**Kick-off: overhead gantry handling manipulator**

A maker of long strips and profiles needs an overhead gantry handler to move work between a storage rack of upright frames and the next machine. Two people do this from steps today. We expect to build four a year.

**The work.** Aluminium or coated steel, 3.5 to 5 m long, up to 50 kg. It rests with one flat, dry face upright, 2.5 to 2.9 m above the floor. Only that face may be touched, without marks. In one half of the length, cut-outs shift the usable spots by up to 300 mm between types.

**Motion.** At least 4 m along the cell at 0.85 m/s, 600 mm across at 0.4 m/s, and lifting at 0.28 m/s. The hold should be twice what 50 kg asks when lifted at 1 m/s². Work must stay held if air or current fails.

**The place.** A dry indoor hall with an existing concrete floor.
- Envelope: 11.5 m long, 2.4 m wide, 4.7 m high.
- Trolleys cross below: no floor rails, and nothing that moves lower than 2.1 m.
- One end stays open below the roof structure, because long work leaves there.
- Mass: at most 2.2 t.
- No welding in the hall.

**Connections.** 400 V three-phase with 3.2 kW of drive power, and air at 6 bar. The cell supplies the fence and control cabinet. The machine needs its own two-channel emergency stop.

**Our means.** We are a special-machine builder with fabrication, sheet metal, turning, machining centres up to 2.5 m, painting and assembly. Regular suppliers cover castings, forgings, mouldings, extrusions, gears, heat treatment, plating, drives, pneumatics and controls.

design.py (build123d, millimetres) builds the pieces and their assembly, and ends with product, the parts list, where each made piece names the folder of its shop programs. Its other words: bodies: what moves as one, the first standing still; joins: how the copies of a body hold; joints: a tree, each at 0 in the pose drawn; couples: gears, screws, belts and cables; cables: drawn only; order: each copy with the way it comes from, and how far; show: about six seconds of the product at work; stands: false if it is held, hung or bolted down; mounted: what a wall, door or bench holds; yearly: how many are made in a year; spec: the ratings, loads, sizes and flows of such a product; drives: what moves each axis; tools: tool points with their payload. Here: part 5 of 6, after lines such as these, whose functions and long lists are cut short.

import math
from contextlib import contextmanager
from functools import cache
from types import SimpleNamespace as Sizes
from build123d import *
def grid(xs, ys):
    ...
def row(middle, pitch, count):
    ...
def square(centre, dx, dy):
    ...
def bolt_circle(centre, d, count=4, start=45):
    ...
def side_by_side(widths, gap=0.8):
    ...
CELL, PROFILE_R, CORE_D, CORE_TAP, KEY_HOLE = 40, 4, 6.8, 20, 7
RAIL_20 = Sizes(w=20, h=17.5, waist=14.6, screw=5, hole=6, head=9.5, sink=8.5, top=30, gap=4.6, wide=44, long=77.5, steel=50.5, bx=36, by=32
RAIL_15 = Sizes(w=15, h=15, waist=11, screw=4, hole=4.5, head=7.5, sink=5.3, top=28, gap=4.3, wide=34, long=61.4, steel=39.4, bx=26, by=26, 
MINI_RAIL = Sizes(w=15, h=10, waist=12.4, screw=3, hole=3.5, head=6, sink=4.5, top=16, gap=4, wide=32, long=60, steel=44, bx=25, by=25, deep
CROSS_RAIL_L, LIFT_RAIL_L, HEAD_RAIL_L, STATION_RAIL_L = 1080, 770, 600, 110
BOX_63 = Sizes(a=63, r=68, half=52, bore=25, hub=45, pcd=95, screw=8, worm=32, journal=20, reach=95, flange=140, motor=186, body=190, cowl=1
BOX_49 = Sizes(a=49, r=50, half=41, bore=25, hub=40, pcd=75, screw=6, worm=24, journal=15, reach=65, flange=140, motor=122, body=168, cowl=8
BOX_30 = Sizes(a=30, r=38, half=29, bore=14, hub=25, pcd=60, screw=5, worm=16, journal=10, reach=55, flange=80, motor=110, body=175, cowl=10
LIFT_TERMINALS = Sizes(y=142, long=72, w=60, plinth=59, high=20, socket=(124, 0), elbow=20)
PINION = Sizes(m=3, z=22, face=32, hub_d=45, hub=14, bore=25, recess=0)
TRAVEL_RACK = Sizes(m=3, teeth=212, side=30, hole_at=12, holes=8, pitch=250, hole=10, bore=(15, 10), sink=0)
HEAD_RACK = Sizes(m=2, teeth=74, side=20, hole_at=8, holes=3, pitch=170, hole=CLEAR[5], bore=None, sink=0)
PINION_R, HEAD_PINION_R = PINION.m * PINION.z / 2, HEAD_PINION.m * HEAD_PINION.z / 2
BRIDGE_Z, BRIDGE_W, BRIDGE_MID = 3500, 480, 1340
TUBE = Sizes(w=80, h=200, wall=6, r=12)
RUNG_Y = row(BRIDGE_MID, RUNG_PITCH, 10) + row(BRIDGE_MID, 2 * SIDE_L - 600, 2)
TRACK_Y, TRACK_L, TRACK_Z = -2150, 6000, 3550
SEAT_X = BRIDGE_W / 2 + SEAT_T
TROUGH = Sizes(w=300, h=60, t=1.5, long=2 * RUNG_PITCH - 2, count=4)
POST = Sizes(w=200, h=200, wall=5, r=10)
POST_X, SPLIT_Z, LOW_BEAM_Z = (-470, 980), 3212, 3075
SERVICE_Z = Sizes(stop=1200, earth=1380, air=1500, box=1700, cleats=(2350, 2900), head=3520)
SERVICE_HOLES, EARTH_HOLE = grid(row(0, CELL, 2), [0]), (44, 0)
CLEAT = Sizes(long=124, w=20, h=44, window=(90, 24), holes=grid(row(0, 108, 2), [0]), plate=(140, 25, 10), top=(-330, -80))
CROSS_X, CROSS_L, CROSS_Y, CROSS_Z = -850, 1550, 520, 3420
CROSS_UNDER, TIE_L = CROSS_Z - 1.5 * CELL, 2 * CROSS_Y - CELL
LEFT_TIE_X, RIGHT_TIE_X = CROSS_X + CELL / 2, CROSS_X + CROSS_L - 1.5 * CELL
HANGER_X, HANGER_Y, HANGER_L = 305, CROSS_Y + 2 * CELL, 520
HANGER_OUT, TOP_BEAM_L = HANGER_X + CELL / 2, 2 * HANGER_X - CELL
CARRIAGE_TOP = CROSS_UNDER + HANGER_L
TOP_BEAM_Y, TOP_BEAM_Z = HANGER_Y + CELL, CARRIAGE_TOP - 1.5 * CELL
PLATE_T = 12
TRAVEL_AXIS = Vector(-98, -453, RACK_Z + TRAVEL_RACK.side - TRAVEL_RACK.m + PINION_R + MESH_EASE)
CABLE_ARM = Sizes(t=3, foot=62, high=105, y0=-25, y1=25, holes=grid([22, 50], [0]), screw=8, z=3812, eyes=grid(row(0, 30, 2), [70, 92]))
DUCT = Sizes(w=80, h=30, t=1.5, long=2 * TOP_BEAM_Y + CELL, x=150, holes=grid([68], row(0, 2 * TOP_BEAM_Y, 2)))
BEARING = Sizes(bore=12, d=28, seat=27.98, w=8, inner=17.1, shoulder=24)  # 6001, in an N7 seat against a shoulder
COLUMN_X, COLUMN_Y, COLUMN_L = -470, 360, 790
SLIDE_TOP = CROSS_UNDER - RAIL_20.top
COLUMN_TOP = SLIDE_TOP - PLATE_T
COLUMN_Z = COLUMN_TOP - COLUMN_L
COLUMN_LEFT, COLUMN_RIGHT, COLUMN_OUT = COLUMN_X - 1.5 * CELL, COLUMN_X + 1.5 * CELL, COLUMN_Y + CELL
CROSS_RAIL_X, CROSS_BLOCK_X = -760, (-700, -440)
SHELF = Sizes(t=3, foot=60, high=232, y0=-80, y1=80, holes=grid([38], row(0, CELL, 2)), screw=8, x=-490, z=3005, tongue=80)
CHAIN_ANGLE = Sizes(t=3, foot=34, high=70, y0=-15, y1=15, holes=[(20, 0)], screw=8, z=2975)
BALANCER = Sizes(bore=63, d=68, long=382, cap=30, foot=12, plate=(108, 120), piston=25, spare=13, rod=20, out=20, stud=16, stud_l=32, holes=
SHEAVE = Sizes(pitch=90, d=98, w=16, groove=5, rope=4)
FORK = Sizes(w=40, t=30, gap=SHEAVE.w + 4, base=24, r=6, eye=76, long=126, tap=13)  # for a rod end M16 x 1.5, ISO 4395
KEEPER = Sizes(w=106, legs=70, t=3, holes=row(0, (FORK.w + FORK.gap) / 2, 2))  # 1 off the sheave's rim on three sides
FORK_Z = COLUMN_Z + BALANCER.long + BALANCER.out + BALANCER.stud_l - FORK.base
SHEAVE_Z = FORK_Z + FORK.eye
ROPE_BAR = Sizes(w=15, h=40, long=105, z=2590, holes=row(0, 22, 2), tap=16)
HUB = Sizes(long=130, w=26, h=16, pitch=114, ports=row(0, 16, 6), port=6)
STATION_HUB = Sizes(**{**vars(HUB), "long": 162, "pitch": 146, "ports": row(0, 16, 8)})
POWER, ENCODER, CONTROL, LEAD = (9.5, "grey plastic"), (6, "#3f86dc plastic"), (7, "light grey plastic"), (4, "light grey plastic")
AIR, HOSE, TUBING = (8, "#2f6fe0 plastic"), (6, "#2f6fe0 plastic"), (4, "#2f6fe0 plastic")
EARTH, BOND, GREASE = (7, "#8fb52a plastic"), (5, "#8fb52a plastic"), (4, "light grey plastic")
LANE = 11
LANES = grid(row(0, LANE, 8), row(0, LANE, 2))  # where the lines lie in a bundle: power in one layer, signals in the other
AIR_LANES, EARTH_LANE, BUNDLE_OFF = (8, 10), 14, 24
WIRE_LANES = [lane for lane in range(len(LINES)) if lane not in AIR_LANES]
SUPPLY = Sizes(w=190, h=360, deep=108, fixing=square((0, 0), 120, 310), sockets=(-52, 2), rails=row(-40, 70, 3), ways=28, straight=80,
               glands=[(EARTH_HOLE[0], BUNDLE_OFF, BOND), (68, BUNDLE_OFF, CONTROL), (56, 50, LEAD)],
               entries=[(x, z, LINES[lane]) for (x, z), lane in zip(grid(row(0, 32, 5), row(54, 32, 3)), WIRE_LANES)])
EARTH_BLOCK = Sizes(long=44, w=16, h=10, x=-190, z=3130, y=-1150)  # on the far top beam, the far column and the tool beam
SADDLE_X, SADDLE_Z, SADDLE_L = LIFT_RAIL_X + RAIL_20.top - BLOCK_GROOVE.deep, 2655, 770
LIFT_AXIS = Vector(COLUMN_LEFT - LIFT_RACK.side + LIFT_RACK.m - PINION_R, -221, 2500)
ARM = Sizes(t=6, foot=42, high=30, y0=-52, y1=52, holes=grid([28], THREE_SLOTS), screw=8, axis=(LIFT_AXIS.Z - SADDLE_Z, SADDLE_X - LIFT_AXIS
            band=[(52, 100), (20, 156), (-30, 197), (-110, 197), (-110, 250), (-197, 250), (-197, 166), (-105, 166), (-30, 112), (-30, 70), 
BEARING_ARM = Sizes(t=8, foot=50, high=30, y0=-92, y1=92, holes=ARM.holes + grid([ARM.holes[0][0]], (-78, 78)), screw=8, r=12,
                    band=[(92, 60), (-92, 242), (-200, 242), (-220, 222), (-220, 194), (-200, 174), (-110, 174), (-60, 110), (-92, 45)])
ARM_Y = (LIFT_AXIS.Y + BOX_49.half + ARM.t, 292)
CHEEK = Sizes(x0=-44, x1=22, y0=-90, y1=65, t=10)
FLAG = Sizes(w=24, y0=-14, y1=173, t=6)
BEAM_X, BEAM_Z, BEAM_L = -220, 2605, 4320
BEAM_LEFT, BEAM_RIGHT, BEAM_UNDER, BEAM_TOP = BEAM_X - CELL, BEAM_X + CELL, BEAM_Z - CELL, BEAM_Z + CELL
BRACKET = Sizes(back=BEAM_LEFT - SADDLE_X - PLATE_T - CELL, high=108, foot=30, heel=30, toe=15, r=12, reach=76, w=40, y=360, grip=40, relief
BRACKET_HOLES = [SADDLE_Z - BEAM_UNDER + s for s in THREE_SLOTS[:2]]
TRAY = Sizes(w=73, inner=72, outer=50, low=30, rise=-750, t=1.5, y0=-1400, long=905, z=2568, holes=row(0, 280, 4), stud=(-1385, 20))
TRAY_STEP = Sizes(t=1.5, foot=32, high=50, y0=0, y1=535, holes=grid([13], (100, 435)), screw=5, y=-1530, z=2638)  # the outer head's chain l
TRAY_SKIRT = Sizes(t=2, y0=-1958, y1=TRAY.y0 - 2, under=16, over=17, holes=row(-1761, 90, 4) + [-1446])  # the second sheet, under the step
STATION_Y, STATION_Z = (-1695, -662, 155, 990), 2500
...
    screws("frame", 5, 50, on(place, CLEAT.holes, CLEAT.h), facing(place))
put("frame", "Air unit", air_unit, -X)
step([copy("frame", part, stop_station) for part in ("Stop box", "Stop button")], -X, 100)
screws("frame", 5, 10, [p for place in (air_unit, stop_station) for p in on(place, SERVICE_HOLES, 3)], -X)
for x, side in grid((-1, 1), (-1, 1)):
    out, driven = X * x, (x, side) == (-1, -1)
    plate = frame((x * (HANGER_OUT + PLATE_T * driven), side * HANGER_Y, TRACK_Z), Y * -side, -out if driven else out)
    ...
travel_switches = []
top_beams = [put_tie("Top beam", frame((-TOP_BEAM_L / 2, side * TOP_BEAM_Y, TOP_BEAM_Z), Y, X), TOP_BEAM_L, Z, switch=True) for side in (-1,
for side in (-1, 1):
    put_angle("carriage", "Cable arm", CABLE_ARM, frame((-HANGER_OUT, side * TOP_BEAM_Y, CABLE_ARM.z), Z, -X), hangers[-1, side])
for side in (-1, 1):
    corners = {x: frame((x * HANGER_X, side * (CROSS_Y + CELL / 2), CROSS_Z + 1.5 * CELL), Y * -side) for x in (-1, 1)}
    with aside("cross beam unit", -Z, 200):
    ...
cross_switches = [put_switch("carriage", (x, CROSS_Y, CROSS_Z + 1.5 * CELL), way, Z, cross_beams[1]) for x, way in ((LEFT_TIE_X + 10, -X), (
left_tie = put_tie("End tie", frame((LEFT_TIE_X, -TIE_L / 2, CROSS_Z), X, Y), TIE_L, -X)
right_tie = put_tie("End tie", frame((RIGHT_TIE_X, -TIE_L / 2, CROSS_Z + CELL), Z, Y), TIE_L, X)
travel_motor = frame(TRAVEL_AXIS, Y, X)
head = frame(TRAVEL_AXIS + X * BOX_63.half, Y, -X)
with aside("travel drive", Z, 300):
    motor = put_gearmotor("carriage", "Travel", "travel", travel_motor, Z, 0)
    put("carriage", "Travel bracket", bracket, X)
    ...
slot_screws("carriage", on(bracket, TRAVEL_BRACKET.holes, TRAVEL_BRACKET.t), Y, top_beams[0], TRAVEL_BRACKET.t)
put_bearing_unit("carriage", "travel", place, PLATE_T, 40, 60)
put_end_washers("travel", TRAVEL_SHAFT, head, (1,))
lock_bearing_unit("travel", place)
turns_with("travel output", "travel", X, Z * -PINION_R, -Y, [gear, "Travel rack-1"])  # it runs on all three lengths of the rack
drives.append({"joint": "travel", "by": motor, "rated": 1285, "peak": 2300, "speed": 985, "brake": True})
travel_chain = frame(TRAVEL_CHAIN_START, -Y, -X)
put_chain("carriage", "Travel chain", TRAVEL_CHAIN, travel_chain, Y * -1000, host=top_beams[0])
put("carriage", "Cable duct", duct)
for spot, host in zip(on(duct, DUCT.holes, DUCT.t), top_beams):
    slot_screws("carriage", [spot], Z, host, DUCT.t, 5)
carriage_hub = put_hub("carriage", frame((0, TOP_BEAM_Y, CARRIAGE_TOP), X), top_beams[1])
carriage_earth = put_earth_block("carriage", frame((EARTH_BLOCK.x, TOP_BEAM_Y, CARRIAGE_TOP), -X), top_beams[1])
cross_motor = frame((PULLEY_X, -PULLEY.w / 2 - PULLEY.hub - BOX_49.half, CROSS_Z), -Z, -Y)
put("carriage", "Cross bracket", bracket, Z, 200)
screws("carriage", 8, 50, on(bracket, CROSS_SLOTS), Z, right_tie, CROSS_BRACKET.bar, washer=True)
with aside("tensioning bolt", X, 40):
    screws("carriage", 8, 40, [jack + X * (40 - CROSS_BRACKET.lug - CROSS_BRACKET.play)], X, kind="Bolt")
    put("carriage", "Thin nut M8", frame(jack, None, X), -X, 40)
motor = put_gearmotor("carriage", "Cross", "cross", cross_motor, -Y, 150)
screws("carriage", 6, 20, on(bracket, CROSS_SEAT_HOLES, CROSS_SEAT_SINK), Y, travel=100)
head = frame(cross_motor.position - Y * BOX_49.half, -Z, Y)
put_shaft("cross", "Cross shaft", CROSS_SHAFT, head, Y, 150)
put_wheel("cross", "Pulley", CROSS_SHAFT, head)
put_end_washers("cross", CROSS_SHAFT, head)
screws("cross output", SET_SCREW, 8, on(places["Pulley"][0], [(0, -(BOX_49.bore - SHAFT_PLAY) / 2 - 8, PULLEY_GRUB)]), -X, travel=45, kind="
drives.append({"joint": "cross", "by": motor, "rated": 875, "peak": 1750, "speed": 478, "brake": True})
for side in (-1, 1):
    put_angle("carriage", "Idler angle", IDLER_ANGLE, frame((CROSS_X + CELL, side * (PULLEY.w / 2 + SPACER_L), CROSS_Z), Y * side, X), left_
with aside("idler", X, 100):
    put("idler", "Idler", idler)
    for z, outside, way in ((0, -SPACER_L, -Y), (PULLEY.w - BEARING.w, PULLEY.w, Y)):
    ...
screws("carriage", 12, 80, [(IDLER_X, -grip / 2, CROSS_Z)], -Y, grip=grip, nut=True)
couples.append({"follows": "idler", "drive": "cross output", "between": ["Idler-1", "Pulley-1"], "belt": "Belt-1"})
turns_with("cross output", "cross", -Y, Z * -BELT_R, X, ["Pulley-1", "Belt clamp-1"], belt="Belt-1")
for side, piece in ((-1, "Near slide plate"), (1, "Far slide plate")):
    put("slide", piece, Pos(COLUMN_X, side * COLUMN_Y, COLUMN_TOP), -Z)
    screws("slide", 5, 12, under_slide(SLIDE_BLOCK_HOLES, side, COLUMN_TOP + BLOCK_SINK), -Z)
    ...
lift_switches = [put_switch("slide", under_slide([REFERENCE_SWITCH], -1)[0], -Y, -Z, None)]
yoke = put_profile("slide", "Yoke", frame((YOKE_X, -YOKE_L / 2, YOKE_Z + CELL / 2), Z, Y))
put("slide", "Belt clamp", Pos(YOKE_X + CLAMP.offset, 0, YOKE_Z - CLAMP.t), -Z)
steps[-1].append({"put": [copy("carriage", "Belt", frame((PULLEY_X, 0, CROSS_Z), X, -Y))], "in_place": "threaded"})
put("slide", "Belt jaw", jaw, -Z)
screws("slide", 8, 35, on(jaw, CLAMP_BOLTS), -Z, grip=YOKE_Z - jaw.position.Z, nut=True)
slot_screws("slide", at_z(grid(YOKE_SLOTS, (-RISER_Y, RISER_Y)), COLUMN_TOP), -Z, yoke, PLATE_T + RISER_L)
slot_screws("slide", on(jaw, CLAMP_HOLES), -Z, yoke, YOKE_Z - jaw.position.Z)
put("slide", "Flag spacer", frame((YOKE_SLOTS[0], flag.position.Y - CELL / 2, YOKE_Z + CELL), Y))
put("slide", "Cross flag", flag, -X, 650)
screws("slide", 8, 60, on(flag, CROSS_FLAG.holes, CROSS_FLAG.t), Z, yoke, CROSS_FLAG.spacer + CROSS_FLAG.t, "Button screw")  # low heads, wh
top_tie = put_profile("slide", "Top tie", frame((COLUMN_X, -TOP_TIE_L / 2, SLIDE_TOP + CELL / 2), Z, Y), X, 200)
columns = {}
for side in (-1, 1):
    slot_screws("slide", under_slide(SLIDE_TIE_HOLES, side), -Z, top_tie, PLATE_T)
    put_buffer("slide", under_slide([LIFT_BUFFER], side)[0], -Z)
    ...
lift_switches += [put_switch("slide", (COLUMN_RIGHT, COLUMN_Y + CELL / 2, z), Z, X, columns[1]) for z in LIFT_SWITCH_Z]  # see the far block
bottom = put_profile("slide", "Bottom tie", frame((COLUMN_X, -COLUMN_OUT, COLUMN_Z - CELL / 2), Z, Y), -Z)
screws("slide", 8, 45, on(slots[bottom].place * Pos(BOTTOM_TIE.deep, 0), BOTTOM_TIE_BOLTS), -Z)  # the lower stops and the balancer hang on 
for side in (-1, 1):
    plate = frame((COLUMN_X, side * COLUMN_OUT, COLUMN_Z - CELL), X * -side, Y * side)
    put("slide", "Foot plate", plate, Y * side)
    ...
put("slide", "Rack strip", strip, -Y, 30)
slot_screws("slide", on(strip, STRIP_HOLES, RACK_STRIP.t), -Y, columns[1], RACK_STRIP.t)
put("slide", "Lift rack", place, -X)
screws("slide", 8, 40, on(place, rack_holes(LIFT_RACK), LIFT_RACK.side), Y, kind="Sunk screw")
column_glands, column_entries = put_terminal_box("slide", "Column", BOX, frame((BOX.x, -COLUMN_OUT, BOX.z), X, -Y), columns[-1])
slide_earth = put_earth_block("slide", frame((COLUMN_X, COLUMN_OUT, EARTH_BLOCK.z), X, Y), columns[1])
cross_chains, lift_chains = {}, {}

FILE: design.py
for side in (-1, 1):
    put_angle("slide", "Chain shelf", SHELF, frame((SHELF.x, side * COLUMN_OUT, SHELF.z), -Z, Y * side), columns[side])
    put_angle("slide", "Chain angle", CHAIN_ANGLE, frame((CHAIN_ANGLE_X, side * COLUMN_OUT, CHAIN_ANGLE.z), X, Y * side), columns[side])
    cross_chains[side] = frame((SHELF.x - CHAIN_TAB, side * HANGER_Y, SHELF.z + CROSS_CHAIN.h / 2), -X, Y)
    put_chain("slide", "Cross chain" if side < 0 else "Far cross chain", CROSS_CHAIN, cross_chains[side], X * -50, Y * side * 100, sheet=SHELF.t)
    lift_chains[side] = frame(LIFT_CHAIN_START + Y * side * LIFT_CHAIN_Y, -Z, -Y)

# Balancer: the cylinder lifts a sheave under a rope from its foot to the saddle, and takes 935 N of the weight at 6 bar
balancer = Pos(COLUMN_X, 0, COLUMN_Z)
step([copy("slide", "Balancer barrel", balancer), copy("slide", "Balancer cap", balancer), copy("balancer rod", "Balancer rod", balancer)], X, 200)
slot_screws("slide", on(balancer, BALANCER.holes, BALANCER.foot), Z, bottom, BALANCER.foot, travel=BALANCER.long + 80)
joins.append(["Balancer cap-1", "Balancer barrel-1", "crimp"])  # the cylinder is bought closed, its cap crimped in
fork = Pos(COLUMN_X, 0, FORK_Z)
put("balancer rod", "Fine nut M16", fork * Rot(X=180), Z, 40)
put("balancer rod", "Fork", fork, Z, 30)
sheave = frame((COLUMN_X - BEARING.w / 2, 0, SHEAVE_Z), Y, X)
with aside("sheave", Z, 120):
    put("sheave", "Sheave", sheave * Pos(0, 0, -SHEAVE_SUNK))
    step([copy("sheave", "Outer ring", sheave), copy("balancer rod", "Inner ring", sheave)], X, 20)
    joins.append([bodies["sheave"][-1], "Sheave-1", "press"])
    put("balancer rod", "Sheave spacer", sheave * Pos(0, 0, -SHEAVE_SPACER_L), -X, 20)
    put("balancer rod", "Sheave spacer", sheave * Pos(0, 0, BEARING.w), X, 20)
screws("balancer rod", 12, 60, [(COLUMN_X - FORK.w / 2, 0, SHEAVE_Z)], -X, grip=FORK.w, nut=True)
put("balancer rod", "Rope keeper", fork * frame((0, 0, FORK.long + KEEPER.t), Y, -Z))
screws("balancer rod", 5, 12, on(fork, FORK_TAPS, KEEPER.t), Z, kind="Button screw")
joint("balancer", "slide", "slide", "balancer rod", balancer.position, Z, (LIFT[0] / 2, LIFT[1] / 2))
joint("sheave", "hinge", "balancer rod", "sheave", (COLUMN_X, 0, SHEAVE_Z), X)

# Saddle
saddle = frame((SADDLE_X, 0, SADDLE_Z), Y, X)
with aside("saddle plate", X):
    put("saddle", "Saddle plate", saddle)
    put_pads("saddle", saddle, SADDLE_PADS)
screws("saddle", 5, 10, on(saddle, SADDLE_BLOCK_HOLES, PLATE_T - BLOCK_SINK), X)
rope_bar = frame((SADDLE_X, SHEAVE.pitch / 2, ROPE_BAR.z), -X)
put("saddle", "Rope bar", rope_bar, Y, 60)
screws("saddle", 8, 25, on(saddle, SADDLE_ROPE_HOLES, PLATE_T), X, kind="Sunk screw")
rope_ends = on(balancer, [ROPE_ANCHOR]) + on(rope_bar, [ROPE_BAR_EYE])
for body, spot in zip(("slide", "saddle"), rope_ends):
    put(body, "Rope terminal", Pos(spot), Z, 20)
couples.append({"follows": "balancer", "drive": "lift", "ratio": 0.5, "cable": True})
saddle_beam = put_profile("saddle", "Saddle beam", frame((SADDLE_BEAM_X, -SADDLE_L / 2, SADDLE_Z), X, Y), X)
slot_screws("saddle", on(saddle, SADDLE_BEAM_HOLES), -X, saddle_beam, PLATE_T)
arms = [frame((SADDLE_X, y, SADDLE_Z), -Y, -X) for y in ARM_Y]
steady = arms[1] * frame((BEARING_ARM.t, *ARM.axis), Y, X)
put("saddle", "Saddle arm", arms[0], -X, 200)
with aside("far arm", -X, 200):
    put("saddle", "Bearing arm", arms[1])
    put_bearing_unit("saddle", "lift", steady, BEARING_ARM.t, 35, 40)
for arm, s in zip(arms, (ARM, BEARING_ARM)):
    screws("saddle", 8, 30, on(arm, ARM.holes, s.t), -X, saddle_beam, s.t + PLATE_T, washer=s is ARM)
screws("saddle", 8, 35, on(arms[1], BEARING_ARM.holes[len(ARM.holes):], BEARING_ARM.t), -X, grip=BEARING_ARM.t + PLATE_T, nut=True)
cheek = frame((SADDLE_BEAM_X, -SADDLE_L / 2, SADDLE_Z), X, -Y)
put("saddle", "Saddle cheek", cheek, X)
put("saddle", "Lift flag", cheek * Pos(0, 0, CHEEK.t), -Y, 20)
screws("saddle", 8, 25, on(cheek, cores(1, 3)[:1], CHEEK.t), -Y)
screws("saddle", 8, 30, on(cheek, cores(1, 3)[1:], CHEEK.t + FLAG.t), -Y)
put("saddle", "Saddle cheek", cheek * Pos(0, 0, -SADDLE_L - CHEEK.t), X)
screws("saddle", 8, 25, on(cheek, cores(1, 3), -SADDLE_L - CHEEK.t), Y)

# Lift drive: 2.11 N m x 36 x 0.72 on a pinion of 66 gives 1655 N at 326 mm/s; the brake holds 6500 N, with or without the balancer's air
lift_motor = frame(LIFT_AXIS, -X, Y)
head = lift_motor * Pos(0, 0, -BOX_49.half)
put_shaft("lift", "Lift shaft", LIFT_SHAFT, head, -Y, LIFT_SHAFT.long + 20, keys=(0,))
motor = put_gearmotor("saddle", "Lift", "lift", lift_motor, -Y, 300)
screws("saddle", 6, 16, on(lift_motor, bolt_circle((0, 0), BOX_49.pcd), BOX_49.half + ARM.t), Y)
put("lift output", "Lift sleeve", head * Pos(0, 0, LIFT_SHAFT.end + INSERT_L), Y)
put_key("lift", LIFT_SHAFT, head, 1)
gear = put_wheel("lift", "Pinion", LIFT_SHAFT, head)
put_end_washers("lift", LIFT_SHAFT, head)
lock_bearing_unit("lift", steady)
turns_with("lift output", "lift", Y, X * PINION_R, -Z, [gear, "Lift rack-1"])
drives.append({"joint": "lift", "by": motor, "rated": 1655, "peak": 3300, "speed": 326, "brake": True})

# Tool beam, with its chain tray, valves and sensors
for side in (-1, 1):
    put("saddle", "Beam bracket", frame((BEAM_LEFT, side * BRACKET.y + BRACKET.w / 2, BEAM_UNDER), X, -Y), X)
    slot_screws("saddle", [(BEAM_LEFT - BRACKET.back + BRACKET.grip, side * BRACKET.y, BEAM_UNDER + z) for z in BRACKET_HOLES], X, saddle_beam, BRACKET.grip)

tool_beam = put_profile("saddle", "Tool beam", frame((BEAM_X, -BEAM_L / 2, BEAM_Z), X, Y), X)
slot_screws("saddle", at_z(grid([BEAM_X - CELL / 2], (-BRACKET.y, BRACKET.y)), BEAM_UNDER - BRACKET.foot), -Z, tool_beam, BRACKET.foot)
for side in (-1, 1):  # the fixed stations' paddles fend the rack's posts off the hoses
    place = frame((STATION_X, side * BRACKET.y, PADDLE.z), -Z, -X)
    put("saddle", "Paddle spacer", Pos(on(place, on_leg(BEAM_PADDLE_HOLES))[1]), -Z, 20)
    put("saddle", "Beam paddle", place, -Z, 20)
    screws("saddle", 8, 30, on(place * Pos(PADDLE.t, 0), on_leg(BEAM_PADDLE_HOLES)), -Z, tool_beam, BRACKET.toe + PADDLE.t, washer=True)
for side in (-1, 1):
    place = frame((BEAM_LEFT, side * LIFT_CHAIN_Y, LIFT_ANCHOR_Z), Z, -X)
    put("saddle", "Lift chain anchor", place, -X, 40)
    slot_screws("saddle", on(place, anchor_holes(LIFT_CHAIN), LIFT_CHAIN.base), -X, tool_beam, LIFT_CHAIN.base, 5)
    put_chain("slide", "Lift chain", LIFT_CHAIN, lift_chains[side], Z * -60, Y * side * 100, sheet=CHAIN_ANGLE.t)
tray = Pos(BEAM_LEFT - TRAY.w, TRAY_MID, TRAY.z)
tray_stud, tray_step = on(tray, [TRAY_STUD])[0], frame((BEAM_LEFT, TRAY_STEP.y, TRAY_STEP.z), -Z, -X)
tray_lug, glide = frame(tray_stud + X * TRAY.t, -Z, X), Pos(HEAD_CHAIN_X[0], GLIDE.y0, TRAY_STEP.z)
with aside("tray", -X, 40):
    put("saddle", "Chain tray", tray)
    put("saddle", "Earth lug", tray_lug)
    screws("saddle", 5, 12, [tray_stud], -X, grip=TRAY.t + 1, nut=True)
slot_screws("saddle", on(tray, TRAY_BOLTS), -X, tool_beam, TRAY.t, 5)
with aside("tray step", -X, 40):
    put("saddle", "Tray step", tray_step)
    put("saddle", "Glide strip", glide)
    screws("saddle", 4, 12, on(glide, GLIDE_HOLES), Z, grip=HEAD_CHAIN.base + TRAY_STEP.t, kind="Sunk screw", nut=True)
slot_screws("saddle", on(tray_step, TRAY_STEP.holes, TRAY_STEP.t), -X, tool_beam, TRAY_STEP.t, 5)
skirt = frame((BEAM_LEFT - TRAY_SKIRT.t, TRAY_SKIRT.y0, BEAM_Z - CELL / 2), Y, X)
put("saddle", "Tray skirt", skirt, -X, 40)
screws("saddle", 5, 12, on(skirt, [(y - TRAY_SKIRT.y0, 0) for y in TRAY_SKIRT.holes]), -X, tool_beam, TRAY_SKIRT.t, "Button screw")
beam_earth = put_earth_block("saddle", frame((BEAM_X - CELL / 2, EARTH_BLOCK.y, BEAM_TOP), -Y), tool_beam)

# The ejectors empty the tank through a non-return valve, and the tank feeds the cups through bistable valves: the work stays on when air or current fails
tank = frame((BEAM_RIGHT, TANK.y, BEAM_Z + CELL / 2), Y, X)
put("saddle", "Vacuum tank", tank, X)
slot_screws("saddle", on(tank, TANK_HOLES, TANK.foot), X, tool_beam, TANK.foot, 5)
for piece, spot, way in zip(("Check valve", "Hose fitting"), on(tank, TANK_PORTS), (-Y, Y)):
    put("saddle", piece, frame(spot, None, way), way, 15)
valves = frame((SADDLE_BEAM_X + VALVES.off, VALVES.y, SADDLE_Z - 1.5 * CELL), Y, -Z)
put("saddle", "Valve terminal", valves, -Z)
slot_screws("saddle", on(valves, VALVE_HOLES, VALVES.base), -Z, saddle_beam, VALVES.base)
sensors = frame((BEAM_RIGHT, SENSOR_PLATE.y, BEAM_Z - CELL / 2), Y, X)
put("saddle", "Sensor plate", sensors, X)
slot_screws("saddle", on(sensors, SENSOR_PLATE.holes, SENSOR_PLATE.t), X, tool_beam, SENSOR_PLATE.t)
for name, s in EYES.items():
    put("saddle", name, sensors * Pos(*s.at, SENSOR_PLATE.t), X)
    screws("saddle", 4, 10, on(sensors, eye_holes(s.at)), -X)
head_switches = [put_switch("saddle", (BEAM_X + CELL / 2, y, BEAM_UNDER), Y, -Z, tool_beam) for y in HEAD_SWITCH_Y]
end_sensor = put_switch("saddle", (BEAM_X + CELL / 2, END_SENSOR_Y, BEAM_UNDER), -Y, -Z, tool_beam, "End sensor")  # looks out for what stands in the beam's way
head_hub = put_hub("saddle", frame((BEAM_X - CELL / 2, HUB_Y[0], BEAM_UNDER), Y, -Z), tool_beam)
middle_hub = put_hub("saddle", frame((BEAM_X - CELL / 2, HUB_Y[1], BEAM_TOP), -Y), tool_beam, "Station hub", STATION_HUB)

CARRIERS, GRIPPERS = ("outer head", "inner head", "saddle", "saddle"), [f"gripper {k + 1}" for k in range(len(STATION_Y))]
stations = [frame((STATION_X, y, STATION_Z), Y, X) for y in STATION_Y]
cylinders = [Pos(on(station, [CYLINDER.at], -CYLINDER.eye_w / 2)[0]) for station in stations]


def fit_leg(k):
    """A station's plate gets its rail and its upright cylinder on the bench."""
    carrier, gripper, cylinder = CARRIERS[k], GRIPPERS[k], cylinders[k]
    rail = stations[k] * frame((0, STATION_RAIL_Z, STATION_T), Y)
    put(carrier, "Station rail", rail, X, 20)
    screws(carrier, MINI_RAIL.screw, 12, on(rail, rail_holes(MINI_RAIL, STATION_RAIL_L), MINI_RAIL.h - MINI_RAIL.sink), X)
    put(gripper, "Station block", rail * Pos(CUP_BAR.block - STATION_RAIL_Z, 0), -Z, STATION_RAIL_L)
    with aside("cylinder", -Y, 60):
        unit = [copy(carrier, "Cylinder body", cylinder), copy(gripper, "Cylinder rod", cylinder)]
        step(unit, Z, 0)
        for port in CYLINDER_PORTS:
            put(carrier, "Flow restrictor", cylinder * port, facing(port), 10)
        for piece in ("Thin nut M8", "Clevis"):
            put(gripper, piece, cylinder * Pos(0, 0, CLEVIS_Z), -Z, CYLINDER.stud + 3)
    screws(carrier, 8, 25, on(stations[k], [CYLINDER_EYE], -CYLINDER.eye_w), -X)
    joint(gripper, "slide", carrier, gripper, cylinder.position, -Z, (0, CYLINDER.stroke))
    drives.append({"joint": gripper, "by": unit, "rated": 247, "peak": 295, "speed": 150})


# Heads: 0.62 N m x 30 x 0.62 on a pinion of 44 gives 520 N at 215 mm/s
head_motors, head_chains = [], []
for k, (name, way) in enumerate(zip(("outer head", "inner head"), HEAD_WAYS)):
    station, rail_z, seat_y = stations[k], BEAM_Z + CELL / 2, STATION_Y[k] + HEAD_PLATE.seats[k]
    joint(name, "slide", "saddle", name, (STATION_X, STATION_Y[k], rail_z), Y, HEADS[k])
    put_rail("saddle", name, "Head", RAIL_15, HEAD_RAIL_L, tool_beam, (BEAM_RIGHT, HEAD_RAIL_Y[k], rail_z), X, [STATION_Y[k] + y - HEAD_RAIL_Y[k] for y in HEAD_PLATE.blocks])
    for y, out in zip(HEAD_STOP_Y[k], (Y, -Y)):
        guarded = y == HEAD_STOP_Y[0][0]
        if guarded:
            put("saddle", "End guard", frame((BEAM_RIGHT + END_PLATE.t, GUARD_Y, BEAM_Z), -Y, -X), X)
        stop = frame((BEAM_RIGHT + END_PLATE.t * guarded, y, BEAM_Z), out.cross(X), X)
        put("saddle", "Rail stop", stop, X, 40)
        screws("saddle", 8, 65 if guarded else 55, on(stop, RAIL_STOP_HOLES), X, tool_beam, RAIL_STOP.h + END_PLATE.t * guarded, washer=guarded)
        put_buffer("saddle", on(stop, [RAIL_STOP_TAP])[0], out, "Head buffer")
    place = frame((HEAD_RACK_X, seat_y - HEAD_RACK_TEETH[k] * math.pi * HEAD_RACK.m, BEAM_TOP), Y)
    bar = put("saddle", "Head rack", place)
    slot_screws("saddle", on(place, rack_holes(HEAD_RACK), HEAD_RACK.side), Z, tool_beam, HEAD_RACK.side, 5)
    place = frame((HEAD_CHAIN_X[k], HEAD_ANCHOR_Y[k], HEAD_FLOOR_Z[k]), Y)
    put("saddle", f"{name.capitalize()} chain anchor", place)
    screws("saddle", 4, 12, on(place, anchor_holes(HEAD_CHAIN), HEAD_CHAIN.base), Z, grip=HEAD_CHAIN.base + TRAY.t, kind="Sunk screw", nut=True)
    sheets = [(("Outer paddle", "Inner paddle")[k], PADDLE, 0)] + [("Chain arm", CHAIN_ARM, CHAIN_ARM.at)] * k
    with aside("head plate", X):
        put(name, "Head plate", station)
        put_pads(name, station, HEAD_PADS)
        fit_leg(k)
        for sheet, s, y in sheets:
            place = frame((STATION_X, STATION_Y[k] + y, s.z), -Z, -X)
            put(name, sheet, place, -X)
            screws(name, 5, 12, on(place, s.holes, s.t), -X)
    screws(name, 4, 10, on(station, HEAD_BLOCK_HOLES, STATION_T - HEAD_SINK), X)
    shelf, centre = frame((HEAD_SHELF_X, seat_y, HEAD_SHELF.z), -Z, -X), Vector(HEAD_AXIS_X, seat_y, HEAD_SHELF.z + BOX_30.half)
    head_motors.append(frame(centre, X, Z * -way))
    head, quill = frame(centre + Z * BOX_30.half, X, -Z), frame(centre - Z * (BOX_30.half + HEAD_SHELF.t), X, -Z)
    with aside("head drive", Z):
        motor = put_gearmotor(name, "Head", name, head_motors[k], Z, 0)
        put(name, ("Head shelf", "Inner head shelf")[k], shelf, -Z)
        put(name, "Head quill", quill, -Z)
        spindle = put_shaft(name, "Head shaft", HEAD_SHAFT, head, -Z, 150)
        place = quill * Pos(0, 0, QUILL.long - HEAD_BEARING.sunk - HEAD_BEARING.w)
        step([copy(name, "Head outer ring", place), copy(f"{name} output", "Head inner ring", place)], -Z, 50)
        joins.append([bodies[f"{name} output"][-1], spindle, "press"])
        put(name, "Circlip", quill * Pos(0, 0, QUILL.long - CIRCLIP.edge - CIRCLIP.slot), -Z, 50)
        screws(name, 5, 20, on(quill, bolt_circle((0, 0), BOX_30.pcd), QUILL.t), -Z)  # tightened once the bearing has centred the quill
        gear = put_wheel(name, "Head pinion", HEAD_SHAFT, head)
        put_end_washers(name, HEAD_SHAFT, head)
    screws(name, 6, 16, [(HEAD_SHELF_X, seat_y + y, HEAD_SHELF.z - x) for x, y in HEAD_SHELF.holes], X)
    turns_with(f"{name} output", name, Z * -way, X * HEAD_PINION_R, -Y, [gear, bar])
    drives.append({"joint": name, "by": motor, "rated": 520, "peak": 930, "speed": 215, "brake": True})
    head_chains.append(frame(HEAD_CHAIN_START[k], Y * way, X * way))
    put_chain(name, f"{name.capitalize()} chain", HEAD_CHAIN, head_chains[k], Z * 55 - Y * 20, X * -70, Y * -300 - Z * 200, sheet=CHAIN_ARM.t * k)


def put_feeler(gripper, place):
    """The work pushes the rod back and trips the switch, 3 before it meets the cups; the switch's own spring returns it."""
    name, s = gripper.replace("gripper", "feeler"), FEELER_HOLDER
    with aside("feeler", -X, FEELER_ROD.long):
        put(gripper, "Feeler holder", place * frame((s.long / 2, -s.axis, -s.w / 2), Z, -X))
        with aside("switch", -X, 40):
            step([copy(gripper, "Feeler switch", place), copy(gripper, "Feeler cover", place), copy(name, "Feeler plunger", place)], X, 0)
            put(gripper, "Fine nut M12", place * Pos(0, 0, -s.w) * Rot(X=180), X, 40)
        put(name, "Feeler rod", place * Pos(0, 0, FEELER_NOSE + FEELER.out), X, 30)
    screws(gripper, 4, 12, on(place, grid(s.screws, [0]), CUP_BAR.t), X)
    joint(name, "slide", gripper, name, place.position, -X, (0, FEELER.stroke))


# Stations: a bar with two suction cups runs up and down its leg. The cross slide brings the cups to the work, and the four cylinders draw it up off its rest.
# Each lifts 140 N of its 247 N, and each carriage takes 14 N m of its 57 N m.
# On a dry upright face the eight cups hold 1208 N: 2.24 times the 50 kg that is lifted at 1 m/s2. A brake stop from full speed asks 990 N.
for k, (carrier, name, station) in enumerate(zip(CARRIERS, GRIPPERS, stations)):
    if carrier == "saddle":
        put(carrier, "Station spacer", frame((BEAM_RIGHT, STATION_Y[k], BEAM_UNDER), Z, X), X)
        with aside("station plate", X):
            put(carrier, "Station plate", station)
            fit_leg(k)
        screws(carrier, 8, 50, on(station, STATION_HOLES, STATION_T), X, tool_beam, RAIL_15.top + STATION_T, washer=True)
    bar = station * Pos(0, 0, CUP_BAR.out)
    with aside("cup bar", X):
        put(name, "Feeler bar" if k in FEELER_AT else "Cup bar", bar)
        put(name, "Bar lug", bar * frame((CYLINDER.at[0] + LUG.t / 2, 0, 0), Z, -X), -X, 20)
        screws(name, 4, CUP_BAR.t + LUG.tap, on(bar, BAR_LUG_HOLES, CUP_BAR.t), X)
    screws(name, MINI_RAIL.screw, 12, on(bar, BAR_BLOCK_HOLES, CUP_BAR.t), X)
    pin = cylinders[k] * frame((0, CLEVIS.w / 2, CLEVIS_Z - CLEVIS.eye), X, -Y)
    put(name, "Clevis pin", pin, Y, 25)
    put(name, "Clevis clip", pin * Pos(0, 0, CLEVIS.w), -Z, 15)
    for x, y in CUP_BAR.holes:
        stem = bar * Pos(x, y, -STEM.tail)
        with aside("stem", X, 60):
            put(name, "Stem", stem)
            put(name, "Thin nut M12", bar * Pos(x, y, CUP_BAR.t), -X, 40)
            step([copy(name, part, stem * Pos(0, 0, STEM.long)) for part in ("Cup fitting", "Cup")], X, 20)
        put(name, "Thin nut M12", bar * Pos(x, y) * Rot(X=180), -X, 25)
        put(name, "Cup valve", stem * Rot(X=180), -X, 15)
        put(name, "Hose fitting", stem * Rot(X=180) * Pos(0, 0, CUP_VALVE_L), -X, 15)
    if k in FEELER_AT:
        put_feeler(name, bar * Pos(FEELER_AT[k], CUP_BAR.holes[0][1]))

# ---------------------------------------------------------------- cables and hoses

FAR_LANES, NEAR_LANES = [side_by_side([d for d, _ in kinds]) for kinds in ((POWER, ENCODER, POWER, ENCODER, EARTH), (AIR, CONTROL, AIR, POWER, ENCODER))]
DUCT_LANES = side_by_side([d for d, _ in (POWER, ENCODER, POWER, ENCODER, EARTH, CONTROL, LEAD)])
HEAD_LANES = side_by_side([POWER[0], 2 * TUBING[0] + 0.4, ENCODER[0]])  # three tubes and a lead lie two by two in the middle one, a feeler's lead on the encoder's cable
cables = []


def via(body, *corners, shift=(0, 0, 0)):
    return [(body, Vector(p) + Vector(shift), None) for p in corners]


def plug(body, spot, out, straight=30):
    """The last, straight stretch into a socket."""
    return via(body, Vector(spot) + out * straight, spot)


def bundled(body, shift, *corners):
    """A line that starts so far off the middle of a bundle, and keeps its place in it round every corner."""
    corners = [Vector(p) for p in corners]
    ways, route = [(b - a).normalized() for a, b in zip(corners, corners[1:])], [corners[0] + Vector(shift)]
    for corner, way, onward in zip(corners[1:], ways, ways[1:] + ways[-1:]):
        route.append(route[-1] + way * ((corner - route[-1]).dot(way + onward) / way.dot(way + onward)))
    return via(body, *route)


def in_chain(body, place, path, across, up=0, way=1):
    """A lane of an energy chain, from its end tab to its anchor, or with way = -1 back."""
    spots = [(path.position_at(k / 20), path.tangent_at(k / 20)) for k in range(21)]
    return [(body, on(place, [p + Z.cross(t) * up + Z * across])[0], facing(place, t) * way) for p, t in spots][::way]


def lay(kind, route):
    """Lays a line along the route and rounds its corners."""
    (d, finish), through = kind, []
    for k, (body, spot, way) in enumerate(route):
        legs = ([(spot - route[k - 1][1], -1)] if k else []) + ([(route[k + 1][1] - spot, 1)] if k + 1 < len(route) else [])
        if way is None and len(legs) == 2:
            reach = min(10 * d, *[0.49 * leg.length for leg, _ in legs])
            marks = [(spot + leg.normalized() * side * reach, leg) for leg, side in legs]
        else:
            marks = [(spot, legs[0][0] if way is None else way)]
        through += [[body, [round(c, 2) for c in p], [round(c, 4) for c in w.normalized()]] for p, w in marks]
    cables.append({"d": d, "finish": finish, "through": through})

def to_carriage(lane):
    """From the supply box or the air unit through the cleats up the post and over the portal, along the troughs and through the travel chain."""
    across, up = LANES[lane]
    x, y, fan = POST_X[0], SERVICE_Y + BUNDLE_OFF, SERVICE_Z.cleats[0] - 120
    out, over, top = y + CLEAT.plate[2], BRIDGE_Z + POST.h + CLEAT.plate[2] + BUNDLE_OFF, SERVICE_Y - POST.h / 2
    lie = BRIDGE_Z + TUBE.w + TROUGH.t + lying(TRAVEL_CHAIN)
    if lane in AIR_LANES:
        outlet, high = on(air_unit, AIR_OUTLETS)[AIR_LANES.index(lane)], fan - 180 + 2 * across
        start = via("frame", outlet, (outlet.X, y + 30, outlet.Z), (outlet.X, SERVICE_Y + 7, high - 100), (x - across, SERVICE_Y + 7, high))
    else:
        start = via("frame", *supply_entries[WIRE_LANES.index(lane)])[::-1]
    return (start
            + bundled("frame", (-across, up, 0), (x, y, fan), (x, y, SPLIT_Z - 210), (x, y + 65, SPLIT_Z - 70), (x, y + 65, SPLIT_Z + 70), (x, out, SPLIT_Z + 200), (x, out, SERVICE_Z.head + 100), (x, out, over),
                      (x, top, over), (TRAVEL_CHAIN_X, top, over), (TRAVEL_CHAIN_X, top - 200, over), (TRAVEL_CHAIN_X, RUNG_Y[-1], lie), (TRAVEL_CHAIN_X, RUNG_Y[9], lie))
            + in_chain("carriage", travel_chain, TRAVEL_PATH, across, -up, -1))


def off_chain(lane, y, rise=0):
    across, up = LANES[lane]
    x, z = TRAVEL_CHAIN_X - across, TRAVEL_CHAIN_START.Z - up
    return to_carriage(lane) + via("carriage", (x, CELL - TOP_BEAM_Y, z), (x, y, z + rise))


def along_duct(lane, k):
    x, z = DUCT.x + DUCT.holes[0][0] / 2 + DUCT_LANES[k], CARRIAGE_TOP + 7
    return off_chain(lane, 140 - TOP_BEAM_Y, 60) + via("carriage", (x, 280 - TOP_BEAM_Y, z + 60), (x, 420 - TOP_BEAM_Y, z), (x, TOP_BEAM_Y - 260, z), (x, TOP_BEAM_Y - 120 + DUCT_LANES[k], z + 60))


def down_to_slide(side, k):
    """Past a cable arm, down beside the left hanger, and through a cross chain."""
    across = (FAR_LANES if side > 0 else NEAR_LANES)[k]
    y, tip, mouth = side * TOP_BEAM_Y, -HANGER_OUT - CABLE_ARM.high, on(cross_chains[side], CROSS_LOOPS[side][-1:])[0]
    return (via("carriage", (tip - 20, y - side * 10, CABLE_ARM.z + 45), (tip - 10, y, CABLE_ARM.z - 30), (tip + 50, y, 3700), (tip + 30, y, TRACK_Z), (tip + 20, y + side * 60, CROSS_UNDER),
                (tip + 25, y + side * 150, 3205), (tip + 85, y + side * 105, 3190), (tip + 95, y + side * 60, mouth.Z), (mouth.X + 80, y + side * 60, mouth.Z), mouth + X * 80, shift=Y * across)
            + in_chain("slide", cross_chains[side], CROSS_PATHS[side], across, 0, -1) + via("slide", cross_chains[side].position + Vector(90, across, 0)))


def to_slide(lane, side, k):
    start = along_duct(lane, k) if side > 0 else off_chain(lane, 130 - TOP_BEAM_Y + NEAR_LANES[k], 10)
    y = side * (TOP_BEAM_Y - 90)
    arch = [(40, -380, 4240), (-120, -500, 4235), (-215, -540, 4120)] if (side, k) == (-1, 0) else [(-140, y, CARRIAGE_TOP + 40)]
    return start + via("carriage", *arch, (-HANGER_X, y, CARRIAGE_TOP + 30), shift=Y * (FAR_LANES if side > 0 else NEAR_LANES)[k]) + down_to_slide(side, k)


def to_saddle(side, k, high=130):
    """From above the chain angle through a lift chain; it leaves upward, beside the tool beam."""
    return via("slide", lift_chains[side].position + Vector(0, -FAR_LANES[k], high)) + in_chain("slide", lift_chains[side], LIFT_PATH, FAR_LANES[k])


def service_loop(side, k):
    return via("slide", (-350, side * (HANGER_Y - 30), SHELF.z + 20), (-345, side * (LIFT_CHAIN_Y + 45), SHELF.z + 85), shift=X * FAR_LANES[k])


def sockets(place, g):
    return on(place, [motor_gland(g) + Z * z for z in row(0, g.box / 2, 2)])


TRAY_LANE_X, TRAY_LANE_Z, OVER_BRACKETS = BEAM_LEFT - 16, TRAY.z + 7, BEAM_UNDER + BRACKET.high + 19


def into_tray(layer, across, up, y):
    """Over the near beam bracket, and down into the tray's inner side, in one of three layers."""
    corners = (80 - BRACKET.y, OVER_BRACKETS), (-580, OVER_BRACKETS), (-740, TRAY_LANE_Z), (y, TRAY_LANE_Z)
    return bundled("saddle", (across, 0, layer * LANE + up), *[(TRAY_LANE_X, *corner) for corner in corners])


def through_head(k, across, up):
    """Along the tray and through a head's chain: the outer head's lines climb to the step, the inner head's turn back."""
    name, way = CARRIERS[k], HEAD_WAYS[k]
    lane = in_chain(name, head_chains[k], HEAD_PATHS[k], across, up, -1)
    mouth, tab = lane[0][1], lane[-1][1]
    if way < 0:
        start = into_tray(k, -across, -up, -1300) + via("saddle", mouth + Y * 150)
    else:
        start = into_tray(k, across, up, -960) + via("saddle", *[(mouth.X, y, mouth.Z + rise) for y, rise in ((-1080, 72 + 2 * up), (-1200 - up, 72 + 2 * up), (-1200 - up, 0))])
    return start + via("saddle", mouth - Y * way * 50) + lane + via(name, tab - Y * way * 45)


# Travel, cross and lift motors
for k, kind in enumerate((POWER, ENCODER)):
    spot = sockets(travel_motor, BOX_63)[k]
    lay(kind, off_chain(6 + k, spot.Y - 60) + via("carriage", (TRAVEL_CHAIN_X, spot.Y, spot.Z + 80 - 20 * k)) + plug("carriage", spot, Z, 80 - 20 * k))
    spot, right, top = sockets(cross_motor, BOX_49)[k], CROSS_X + CROSS_L + 20, CROSS_Z + 1.5 * CELL + 6
    lay(kind, off_chain(k, -CROSS_Y, 50) + via("carriage", (HANGER_OUT + 50, -CROSS_Y, CARRIAGE_TOP + 90), (HANGER_OUT + 50, -CROSS_Y, top), (RIGHT_TIE_X, -CROSS_Y, top), (RIGHT_TIE_X, -300, top),
                                               (right + 40, -230, top + 10), shift=(9 * k, -9 * k, 0))
        + via("carriage", (spot.X + 70 - 20 * k, -230, spot.Z)) + plug("carriage", spot, X, 70 - 20 * k))
    wall, out, way = LIFT_SOCKETS[k]
    spot = on(lift_motor, [wall + (out / 2 + way) * LIFT_TERMINALS.elbow])[0]
    hanging = [[(-643, -340, 2740)], [(-643, -331, 2749), (-700, -320, 2665), (-785, -290, 2705), (-800, -240, 2790)]][k]
    lay(kind, to_slide(12 + k, -1, 3 + k) + via("slide", (-420, -490, 3050), (-590, -480, 3060), (-600, -350, 3075), (-640, -340, 2960), shift=(0, 9 * k, 9 * k))
        + via("saddle", *hanging) + plug("saddle", spot, facing(lift_motor, way), (70, 90)[k]))

# Head motors, by the far chains: the outer head's cables go over its motor, the inner head's under it
FRONT_X, UNDER_MOTOR = STATION_X + 40, 2688
for head, k in grid((0, 1), (0, 1)):
    n, way, spot, across = 2 * head + k, HEAD_WAYS[head], sockets(head_motors[head], BOX_30)[k], HEAD_LANES[2 * k]
    lane, x, y = to_saddle(1, n), HEAD_CHAIN_X[head] + way * across, HEAD_CHAIN_START[head].Y
    if way < 0:
        round_motor = via(CARRIERS[head], (x, y + 100, 2815), (x + 20, spot.Y - 70, 2835), (spot.X - 30, spot.Y + 70, 2848), shift=(0, 9 * k, 0))
    else:
        round_motor = via(CARRIERS[head], (x, y - 150, UNDER_MOTOR), (FRONT_X, y - 150, UNDER_MOTOR), (FRONT_X, y - 150, spot.Z), shift=(0, 12 * k, 0))
    lay((POWER, ENCODER)[k], to_slide(2 + n, 1, n) + service_loop(1, n) + lane + via("saddle", (TRAY_LANE_X + way * across, lane[-1][1].Y, OVER_BRACKETS + head * LANE))
        + through_head(head, across, -2 * k) + round_motor + plug(CARRIERS[head], spot, Y * -way, 70 + 9 * k))

# 24 V and fieldbus to the column's box and on to the valves; air to the valves and to the balancer
column_ends = [via("slide", *corners) for corners in column_glands]
for k, kind, high, start in ((1, CONTROL, 50, column_ends[0][::-1]), (3, AIR, 130, to_slide(AIR_LANES[0], -1, 0) + service_loop(-1, 2))):
    lane, z = to_saddle(-1, k, high), OVER_BRACKETS - LANE
    inlet, x = on(valves, [(VALVES.ports[0][0] - 11, 15 * k - 30, VALVES.h - 8)])[0], TRAY_LANE_X + 10 - 5 * k
    lay(kind, start + lane + via("saddle", (x, lane[-1][1].Y, z), (x, -BRACKET.y, z), (x, inlet.Y - 160, z), (x, inlet.Y - 160, inlet.Z)) + plug("saddle", inlet, -Y, 80))
lay(CONTROL, to_slide(9, -1, 1) + service_loop(-1, 0) + via("slide", column_glands[1][0] + Vector(55, 0, -10)) + column_ends[1])
port = on(balancer, [(-BALANCER.d / 2 - 14, 0, BALANCER.cap)])[0]
lay(AIR, to_slide(AIR_LANES[1], -1, 2) + via("slide", (-415, -505, 3035), (-585, -500, 3045), (-585, -400, 2950), (COLUMN_LEFT - 8, -330, 2850), (COLUMN_LEFT - 8, -300, COLUMN_Z + 10), (COLUMN_LEFT + 15, -200, COLUMN_Z + 10),
                                    (COLUMN_LEFT + 15, -140, COLUMN_Z + 10), port + Vector(-56, -60, 0)) + plug("slide", port, -X, 56))

# Earth: to the frame, and through the far chains from block to block, to carriage, slide, tool beam and tray
supply_ends = [via("frame", *corners) for corners in supply_glands]
lay(BOND, via("frame", on(earth * Pos(*EARTH_HOLE), [LUG_END])[0]) + supply_ends[0])
lay(EARTH, along_duct(EARTH_LANE, 4) + via("carriage", (-40, TOP_BEAM_Y - 65, CARRIAGE_TOP + 40)) + plug("carriage", carriage_earth[0], X, 70))
lay(EARTH, plug("carriage", carriage_earth[1], -X, 180)[::-1] + down_to_slide(1, 4) + via("slide", (-390, 560, 3070), (-540, 500, EARTH_BLOCK.z)) + plug("slide", slide_earth[0], -X, 70))
lane = to_saddle(1, 4)
lay(EARTH, plug("slide", slide_earth[1], X, 70)[::-1] + via("slide", slide_earth[1] + Vector(70, 70, 0), slide_earth[1] + Vector(24, 70, -20)) + lane + via("saddle", (TRAY_LANE_X, lane[-1][1].Y, OVER_BRACKETS + 2 * LANE)) + into_tray(2, 0, 0, -940)
    + via("saddle", (TRAY_LANE_X, -1010, BEAM_TOP + 20)) + plug("saddle", beam_earth[0], Y, 60))
lug = on(tray_lug, [LUG_END])[0]
lay(BOND, plug("saddle", beam_earth[1], -Y, 70)[::-1] + via("saddle", (lug.X + 10, lug.Y + 90, BEAM_TOP + 10)) + plug("saddle", lug, Y, 50))

# The stop button, and the air unit's pressure switches
lay(CONTROL, plug("frame", on(stop_station, [(0, 78, 24)])[0], Z, 50)[::-1] + via("frame", *on(stop_station, [(-POST.h / 2 - BUNDLE_OFF, 170, 24)])) + supply_ends[1])
lay(LEAD, plug("frame", on(air_unit, [AIR_PLUG])[0], -Z, 60)[::-1] + via("frame", *on(air_unit, [(-POST.h / 2 - SUPPLY.glands[2][1], -60, AIR_PLUG[2])])) + supply_ends[2])

# Switches of the carriage and of the lift
lay(CONTROL, along_duct(11, 5) + via("carriage", (DUCT.x - 10, TOP_BEAM_Y, CARRIAGE_TOP + 70)) + plug("carriage", carriage_hub[6], X, 45))
above, far_top = CARRIAGE_TOP + 100, CROSS_Z + 1.5 * CELL + 3
in_duct = [(DUCT.x + DUCT.holes[0][0] / 2 + DUCT_LANES[6], y, above - drop) for y, drop in ((200 - TOP_BEAM_Y, 40), (400 - TOP_BEAM_Y, 93), (TOP_BEAM_Y - 280, 93), (TOP_BEAM_Y - 140, 0))]
up_the_beam = lambda spot, side: [(spot.X + 35, side * (TOP_BEAM_Y - 35), z) for z in (spot.Z, above - 40)]
ways = [up_the_beam(travel_switches[0], -1) + in_duct,
        up_the_beam(travel_switches[1], 1),
        [(CROSS_X - 45, CROSS_Y, far_top + 45), (CROSS_X + 60, CROSS_Y, far_top + 45), (CROSS_X + 150, CROSS_Y, far_top), (-HANGER_OUT - 30, CROSS_Y, far_top), (-HANGER_OUT - 30, CROSS_Y, above)],
        [(cross_switches[1].X + 35, CROSS_Y, far_top + 45), (HANGER_OUT + 28, CROSS_Y, far_top + 45), (HANGER_OUT + 28, CROSS_Y, above)]]
for spot, out, way, port in zip(travel_switches + cross_switches, (X, X, -X, X), ways, carriage_hub):
    lay(LEAD, plug("carriage", spot, out, 35)[::-1] + via("carriage", *way) + plug("carriage", port, Z, 60))
beside, under = COLUMN_RIGHT + 5, COLUMN_TOP - 4
ways = [[lift_switches[0] - Y * 30, (beside - 30, -COLUMN_OUT - 67, under - 10)],
        [lift_switches[1] + Z * 30, (beside, COLUMN_OUT, COLUMN_Z + 160), (beside, COLUMN_OUT, under), (beside, -COLUMN_OUT - 30, under)],
        [(beside, COLUMN_Y + CELL / 2, under - 5), (beside, -COLUMN_OUT - 30, under - 5)]]
for spot, way, entry in zip(lift_switches, ways, column_entries):
    lay(LEAD, via("slide", spot, *way, *entry))

# Switches and sensors of the tool beam
left, low, dip = BEAM_LEFT + 5, BEAM_UNDER - 4, BEAM_UNDER - BRACKET.foot - 16
for k, (spot, port) in enumerate(zip(head_switches, head_hub)):
    x, y = left + 7 + 5 * k, HUB_Y[0] + math.copysign(HUB.long, spot.Y - HUB_Y[0])
    lay(LEAD, plug("saddle", spot, Y)[::-1] + via("saddle", (x, spot.Y + 30, low), (x, y, low), (x, (y + port.Y) / 2, port.Z - 30)) + plug("saddle", port, -Z, 30))
node = on(valves, grid([VALVES.ports[0][0] - 11], row(0, 30, 2)) + [(VALVES.ports[-1][0] + 11, CELL / 2)], VALVES.h / 2)
lay(CONTROL, plug("saddle", head_hub[6], Y)[::-1] + via("saddle", (left, -1300, low), (left, -BRACKET.y - 130, low), (left, -BRACKET.y - 50, dip), (left - 65, 60 - BRACKET.y, dip)) + plug("saddle", node[0], -Y, 200))
lay(CONTROL, plug("saddle", middle_hub[-1], -Y, 260)[::-1] + via("saddle", (left - 60, -50, middle_hub[-1].Z), (left - 60, -50, node[1].Z)) + plug("saddle", node[1], -Y, 50))
for s, port in zip(EYES.values(), middle_hub):
    spot = on(sensors, [(s.at[0] - s.w / 2 - 14, s.at[1], SENSOR_PLATE.t + s.deep / 2)])[0]
    lay(LEAD, plug("saddle", spot, -Y)[::-1] + via("saddle", (spot.X, spot.Y - 30, BEAM_TOP + 40), (BEAM_X, SENSOR_PLATE.y - 200, BEAM_TOP + 5), port + Vector(10, 90, 30)) + plug("saddle", port, Z))
under_beam = (END_SENSOR_Y - 130, low), (1540, low), (1510, low - 90), (1430, low - 90), (1400, low), (BRACKET.y + 110, low), (BRACKET.y + 50, dip), (BRACKET.y - 50, dip)
lay(LEAD, plug("saddle", end_sensor, -Y)[::-1] + via("saddle", *[(BEAM_X, *corner) for corner in under_beam]) + via("saddle", (node[2].X, BRACKET.y - 80, dip)) + plug("saddle", node[2], Y, 50))  # its spare length hangs in a loop

# From the ejectors to the tank's non-return valve, and from the tank back to the vacuum valves
for (y, _), spot, way, seat in zip(VALVES.ports[::10], on(tank, TANK_PORTS), (-Y, Y), (TANK.valve - 12, 6)):
    port, end = on(valves, [(y, VALVES.w / 2, VALVES.h / 2)])[0], plug("saddle", spot + way * seat, way, 50)
    x, y, z = port.X + 42, end[0][1].Y, BEAM_TOP + 26 + 4 * way.Y
    lay(HOSE, plug("saddle", port, X, 42)[::-1] + via("saddle", (x, port.Y, z), (x, y, z), (spot.X, y, z)) + end)

# Each station: two tubes to its cylinder, vacuum by a tee to both cups, and the leads of its piston switches and its feeler; all come down the front of its plate
valve_ports, hub_ports = on(valves, VALVES.ports, VALVES.h + VALVES.port), middle_hub[len(EYES):-1]
HOSE_END, ON_PLATE = CUP_BAR.out - STEM.tail - CUP_VALVE_L - 6, STATION_T + 5
for k, (carrier, gripper, station) in enumerate(zip(CARRIERS, GRIPPERS, stations)):
    level = TEE.over if k in FEELER_AT else CUP_BAR.holes[0][1]
    tee = on(station, [(TEE.at, level, TEE.back)])[0]
    put(gripper, "Hose tee", frame(tee, -Z, X), -X, 30)
    upper, lower = [on(cylinders[k] * port, [(x, 0, RESTRICTOR.eye) for x in (40, RESTRICTOR.d / 2)]) for port in CYLINDER_PORTS]
    ends = [via(carrier, *upper), via(carrier, *lower),
            via(carrier, *on(station, [(26, 40, ON_PLATE)])) + via(gripper, *on(station, [(26, level - 10, ON_PLATE), (TEE.at - 30, level, ON_PLATE)])) + plug(gripper, tee, X, 55),
            via(carrier, *on(cylinders[k] * PISTON_SWITCH, [(5, 3, 22), (0, 0, 10)]))]
    if k in FEELER_AT:
        x, y, z = FEELER_AT[k], CUP_BAR.holes[0][1] + FEELER_GLAND[1], CUP_BAR.out + FEELER_GLAND[2]
        ends.append(via(carrier, *on(station, [(32, 24, ON_PLATE), (32, 24, z + 10)])) + via(gripper, *on(station, [(x, 24, z - 45), (x, y, z - 45), (x, y, z)])))
    for n, end in enumerate(ends):
        x, y, z = TRAY_LANE_X - 6 * k, end[0][1].Y, OVER_BRACKETS + 5 * n
        if n < 3:
            port = valve_ports[3 * k + n]
            route = plug("saddle", port, -Z, 28)[::-1] + via("saddle", (x, port.Y + 5 * n, port.Z - 28), (x, port.Y + 5 * n, z))
        else:
            port = hub_ports.pop()
            route = plug("saddle", port, Z, 45)[::-1] + via("saddle", (x, port.Y, z))
        if carrier == "saddle":
            if abs(y - port.Y) < CELL:  # it rises straight to a station beside its port
                route.pop()
            route += via(carrier, (x, y, z), (FRONT_X, y, z))
        else:
            across, up = (square((HEAD_LANES[1], 0), 4.4, 4.4) + [(HEAD_LANES[2], 3.5)])[n]
            over = ((STATION_Y[k] + HEAD_PLATE.seats[k] + 5 * n - 8, 2815), (HEAD_CHAIN_START[k].Y - 100 - 5 * n, UNDER_MOTOR))[k]
            route += through_head(k, across, up) + via(carrier, (HEAD_CHAIN_X[k], *over), (FRONT_X, *over), (FRONT_X, y, UNDER_MOTOR - 5 * n))
        lay(TUBING if n < 3 else LEAD, route + via(carrier, (FRONT_X, y, BEAM_Z - 15)) + end)
    for (x, y), bend in zip(CUP_BAR.holes, (min(FEELER_AT.get(k, 0), 0) - TEE.arm, TEE.at + 2 * TEE.arm)):
        lay(HOSE, via(gripper, tee, *on(station, [(bend, level, TEE.back)] * (k in FEELER_AT))) + plug(gripper, on(station, [(x, y, HOSE_END)])[0], -X, HOSE_END - TEE.back))

# Grease to the travel pinion and to the left block on each cross rail
rim = Vector(-SEAT_X - TRAVEL_RACK.side / 2, TRAVEL_AXIS.Y - PINION_R - PINION.m, TRAVEL_AXIS.Z + 12)
lay(GREASE, plug("carriage", grease[0], Z, 23)[::-1] + via("carriage", (rim.X, grease[0].Y, grease[0].Z + 23), rim))
for side, outlet in zip((-1, 1), grease[1:]):
    lay(GREASE, plug("slide", outlet, -X, 85)[::-1] + plug("slide", Vector(CROSS_BLOCK_X[0] - RAIL_20.long / 2, side * CROSS_Y, SLIDE_TOP + 6), -X, 40))

# The balancer's wire rope
over_sheave = [("balancer rod", Vector(COLUMN_X, 0, SHEAVE_Z) + out * SHEAVE.pitch / 2, X.cross(out)) for out in (Y.rotate(Axis.X, turn) for turn in range(0, 181, 30))]
lay((SHEAVE.rope, "steel"), via("saddle", rope_ends[1] + Z * 45) + over_sheave + via("slide", rope_ends[0] + Z * 45))

groups = [{**g, "steps": [s for s in g["steps"] if s["put"]]} for g in groups]

@cache
def piece(name):
    return shapes[name]()


if __name__ == "__main__":
    assembly = Compound(children=[
        *[place * piece("Base plate") for place in places["Base plate"]],  # Base plate
        *[place * piece("Post") for place in places["Post"]],  # Post
        *[place * piece("Service post") for place in places["Service post"]],  # Service post
        *[place * piece("Post flange") for place in places["Post flange"]],  # Post flange
        *[place * piece("Post head") for place in places["Post head"]],  # Post head
        *[place * piece("Post cap") for place in places["Post cap"]],  # Post cap
        *[place * piece("Portal beam") for place in places["Portal beam"]],  # Portal beam
        *[place * piece("Gusset") for place in places["Gusset"]],  # Gusset
        *[place * piece("Portal pad") for place in places["Portal pad"]],  # Portal pad
        *[place * piece("Bridge flange") for place in places["Bridge flange"]],  # Bridge flange
        *[place * piece("Side member") for place in places["Side member"]],  # Side member
        *[place * piece("Rung") for place in places["Rung"]],  # Rung
        *[place * piece("Brace") for place in places["Brace"]],  # Brace
        *[place * piece("Stop block") for place in places["Stop block"]],  # Stop block
        *[place * piece("Travel cam") for place in places["Travel cam"]],  # Travel cam
        *[place * piece("Bridge packer") for place in places["Bridge packer"]],  # Bridge packer
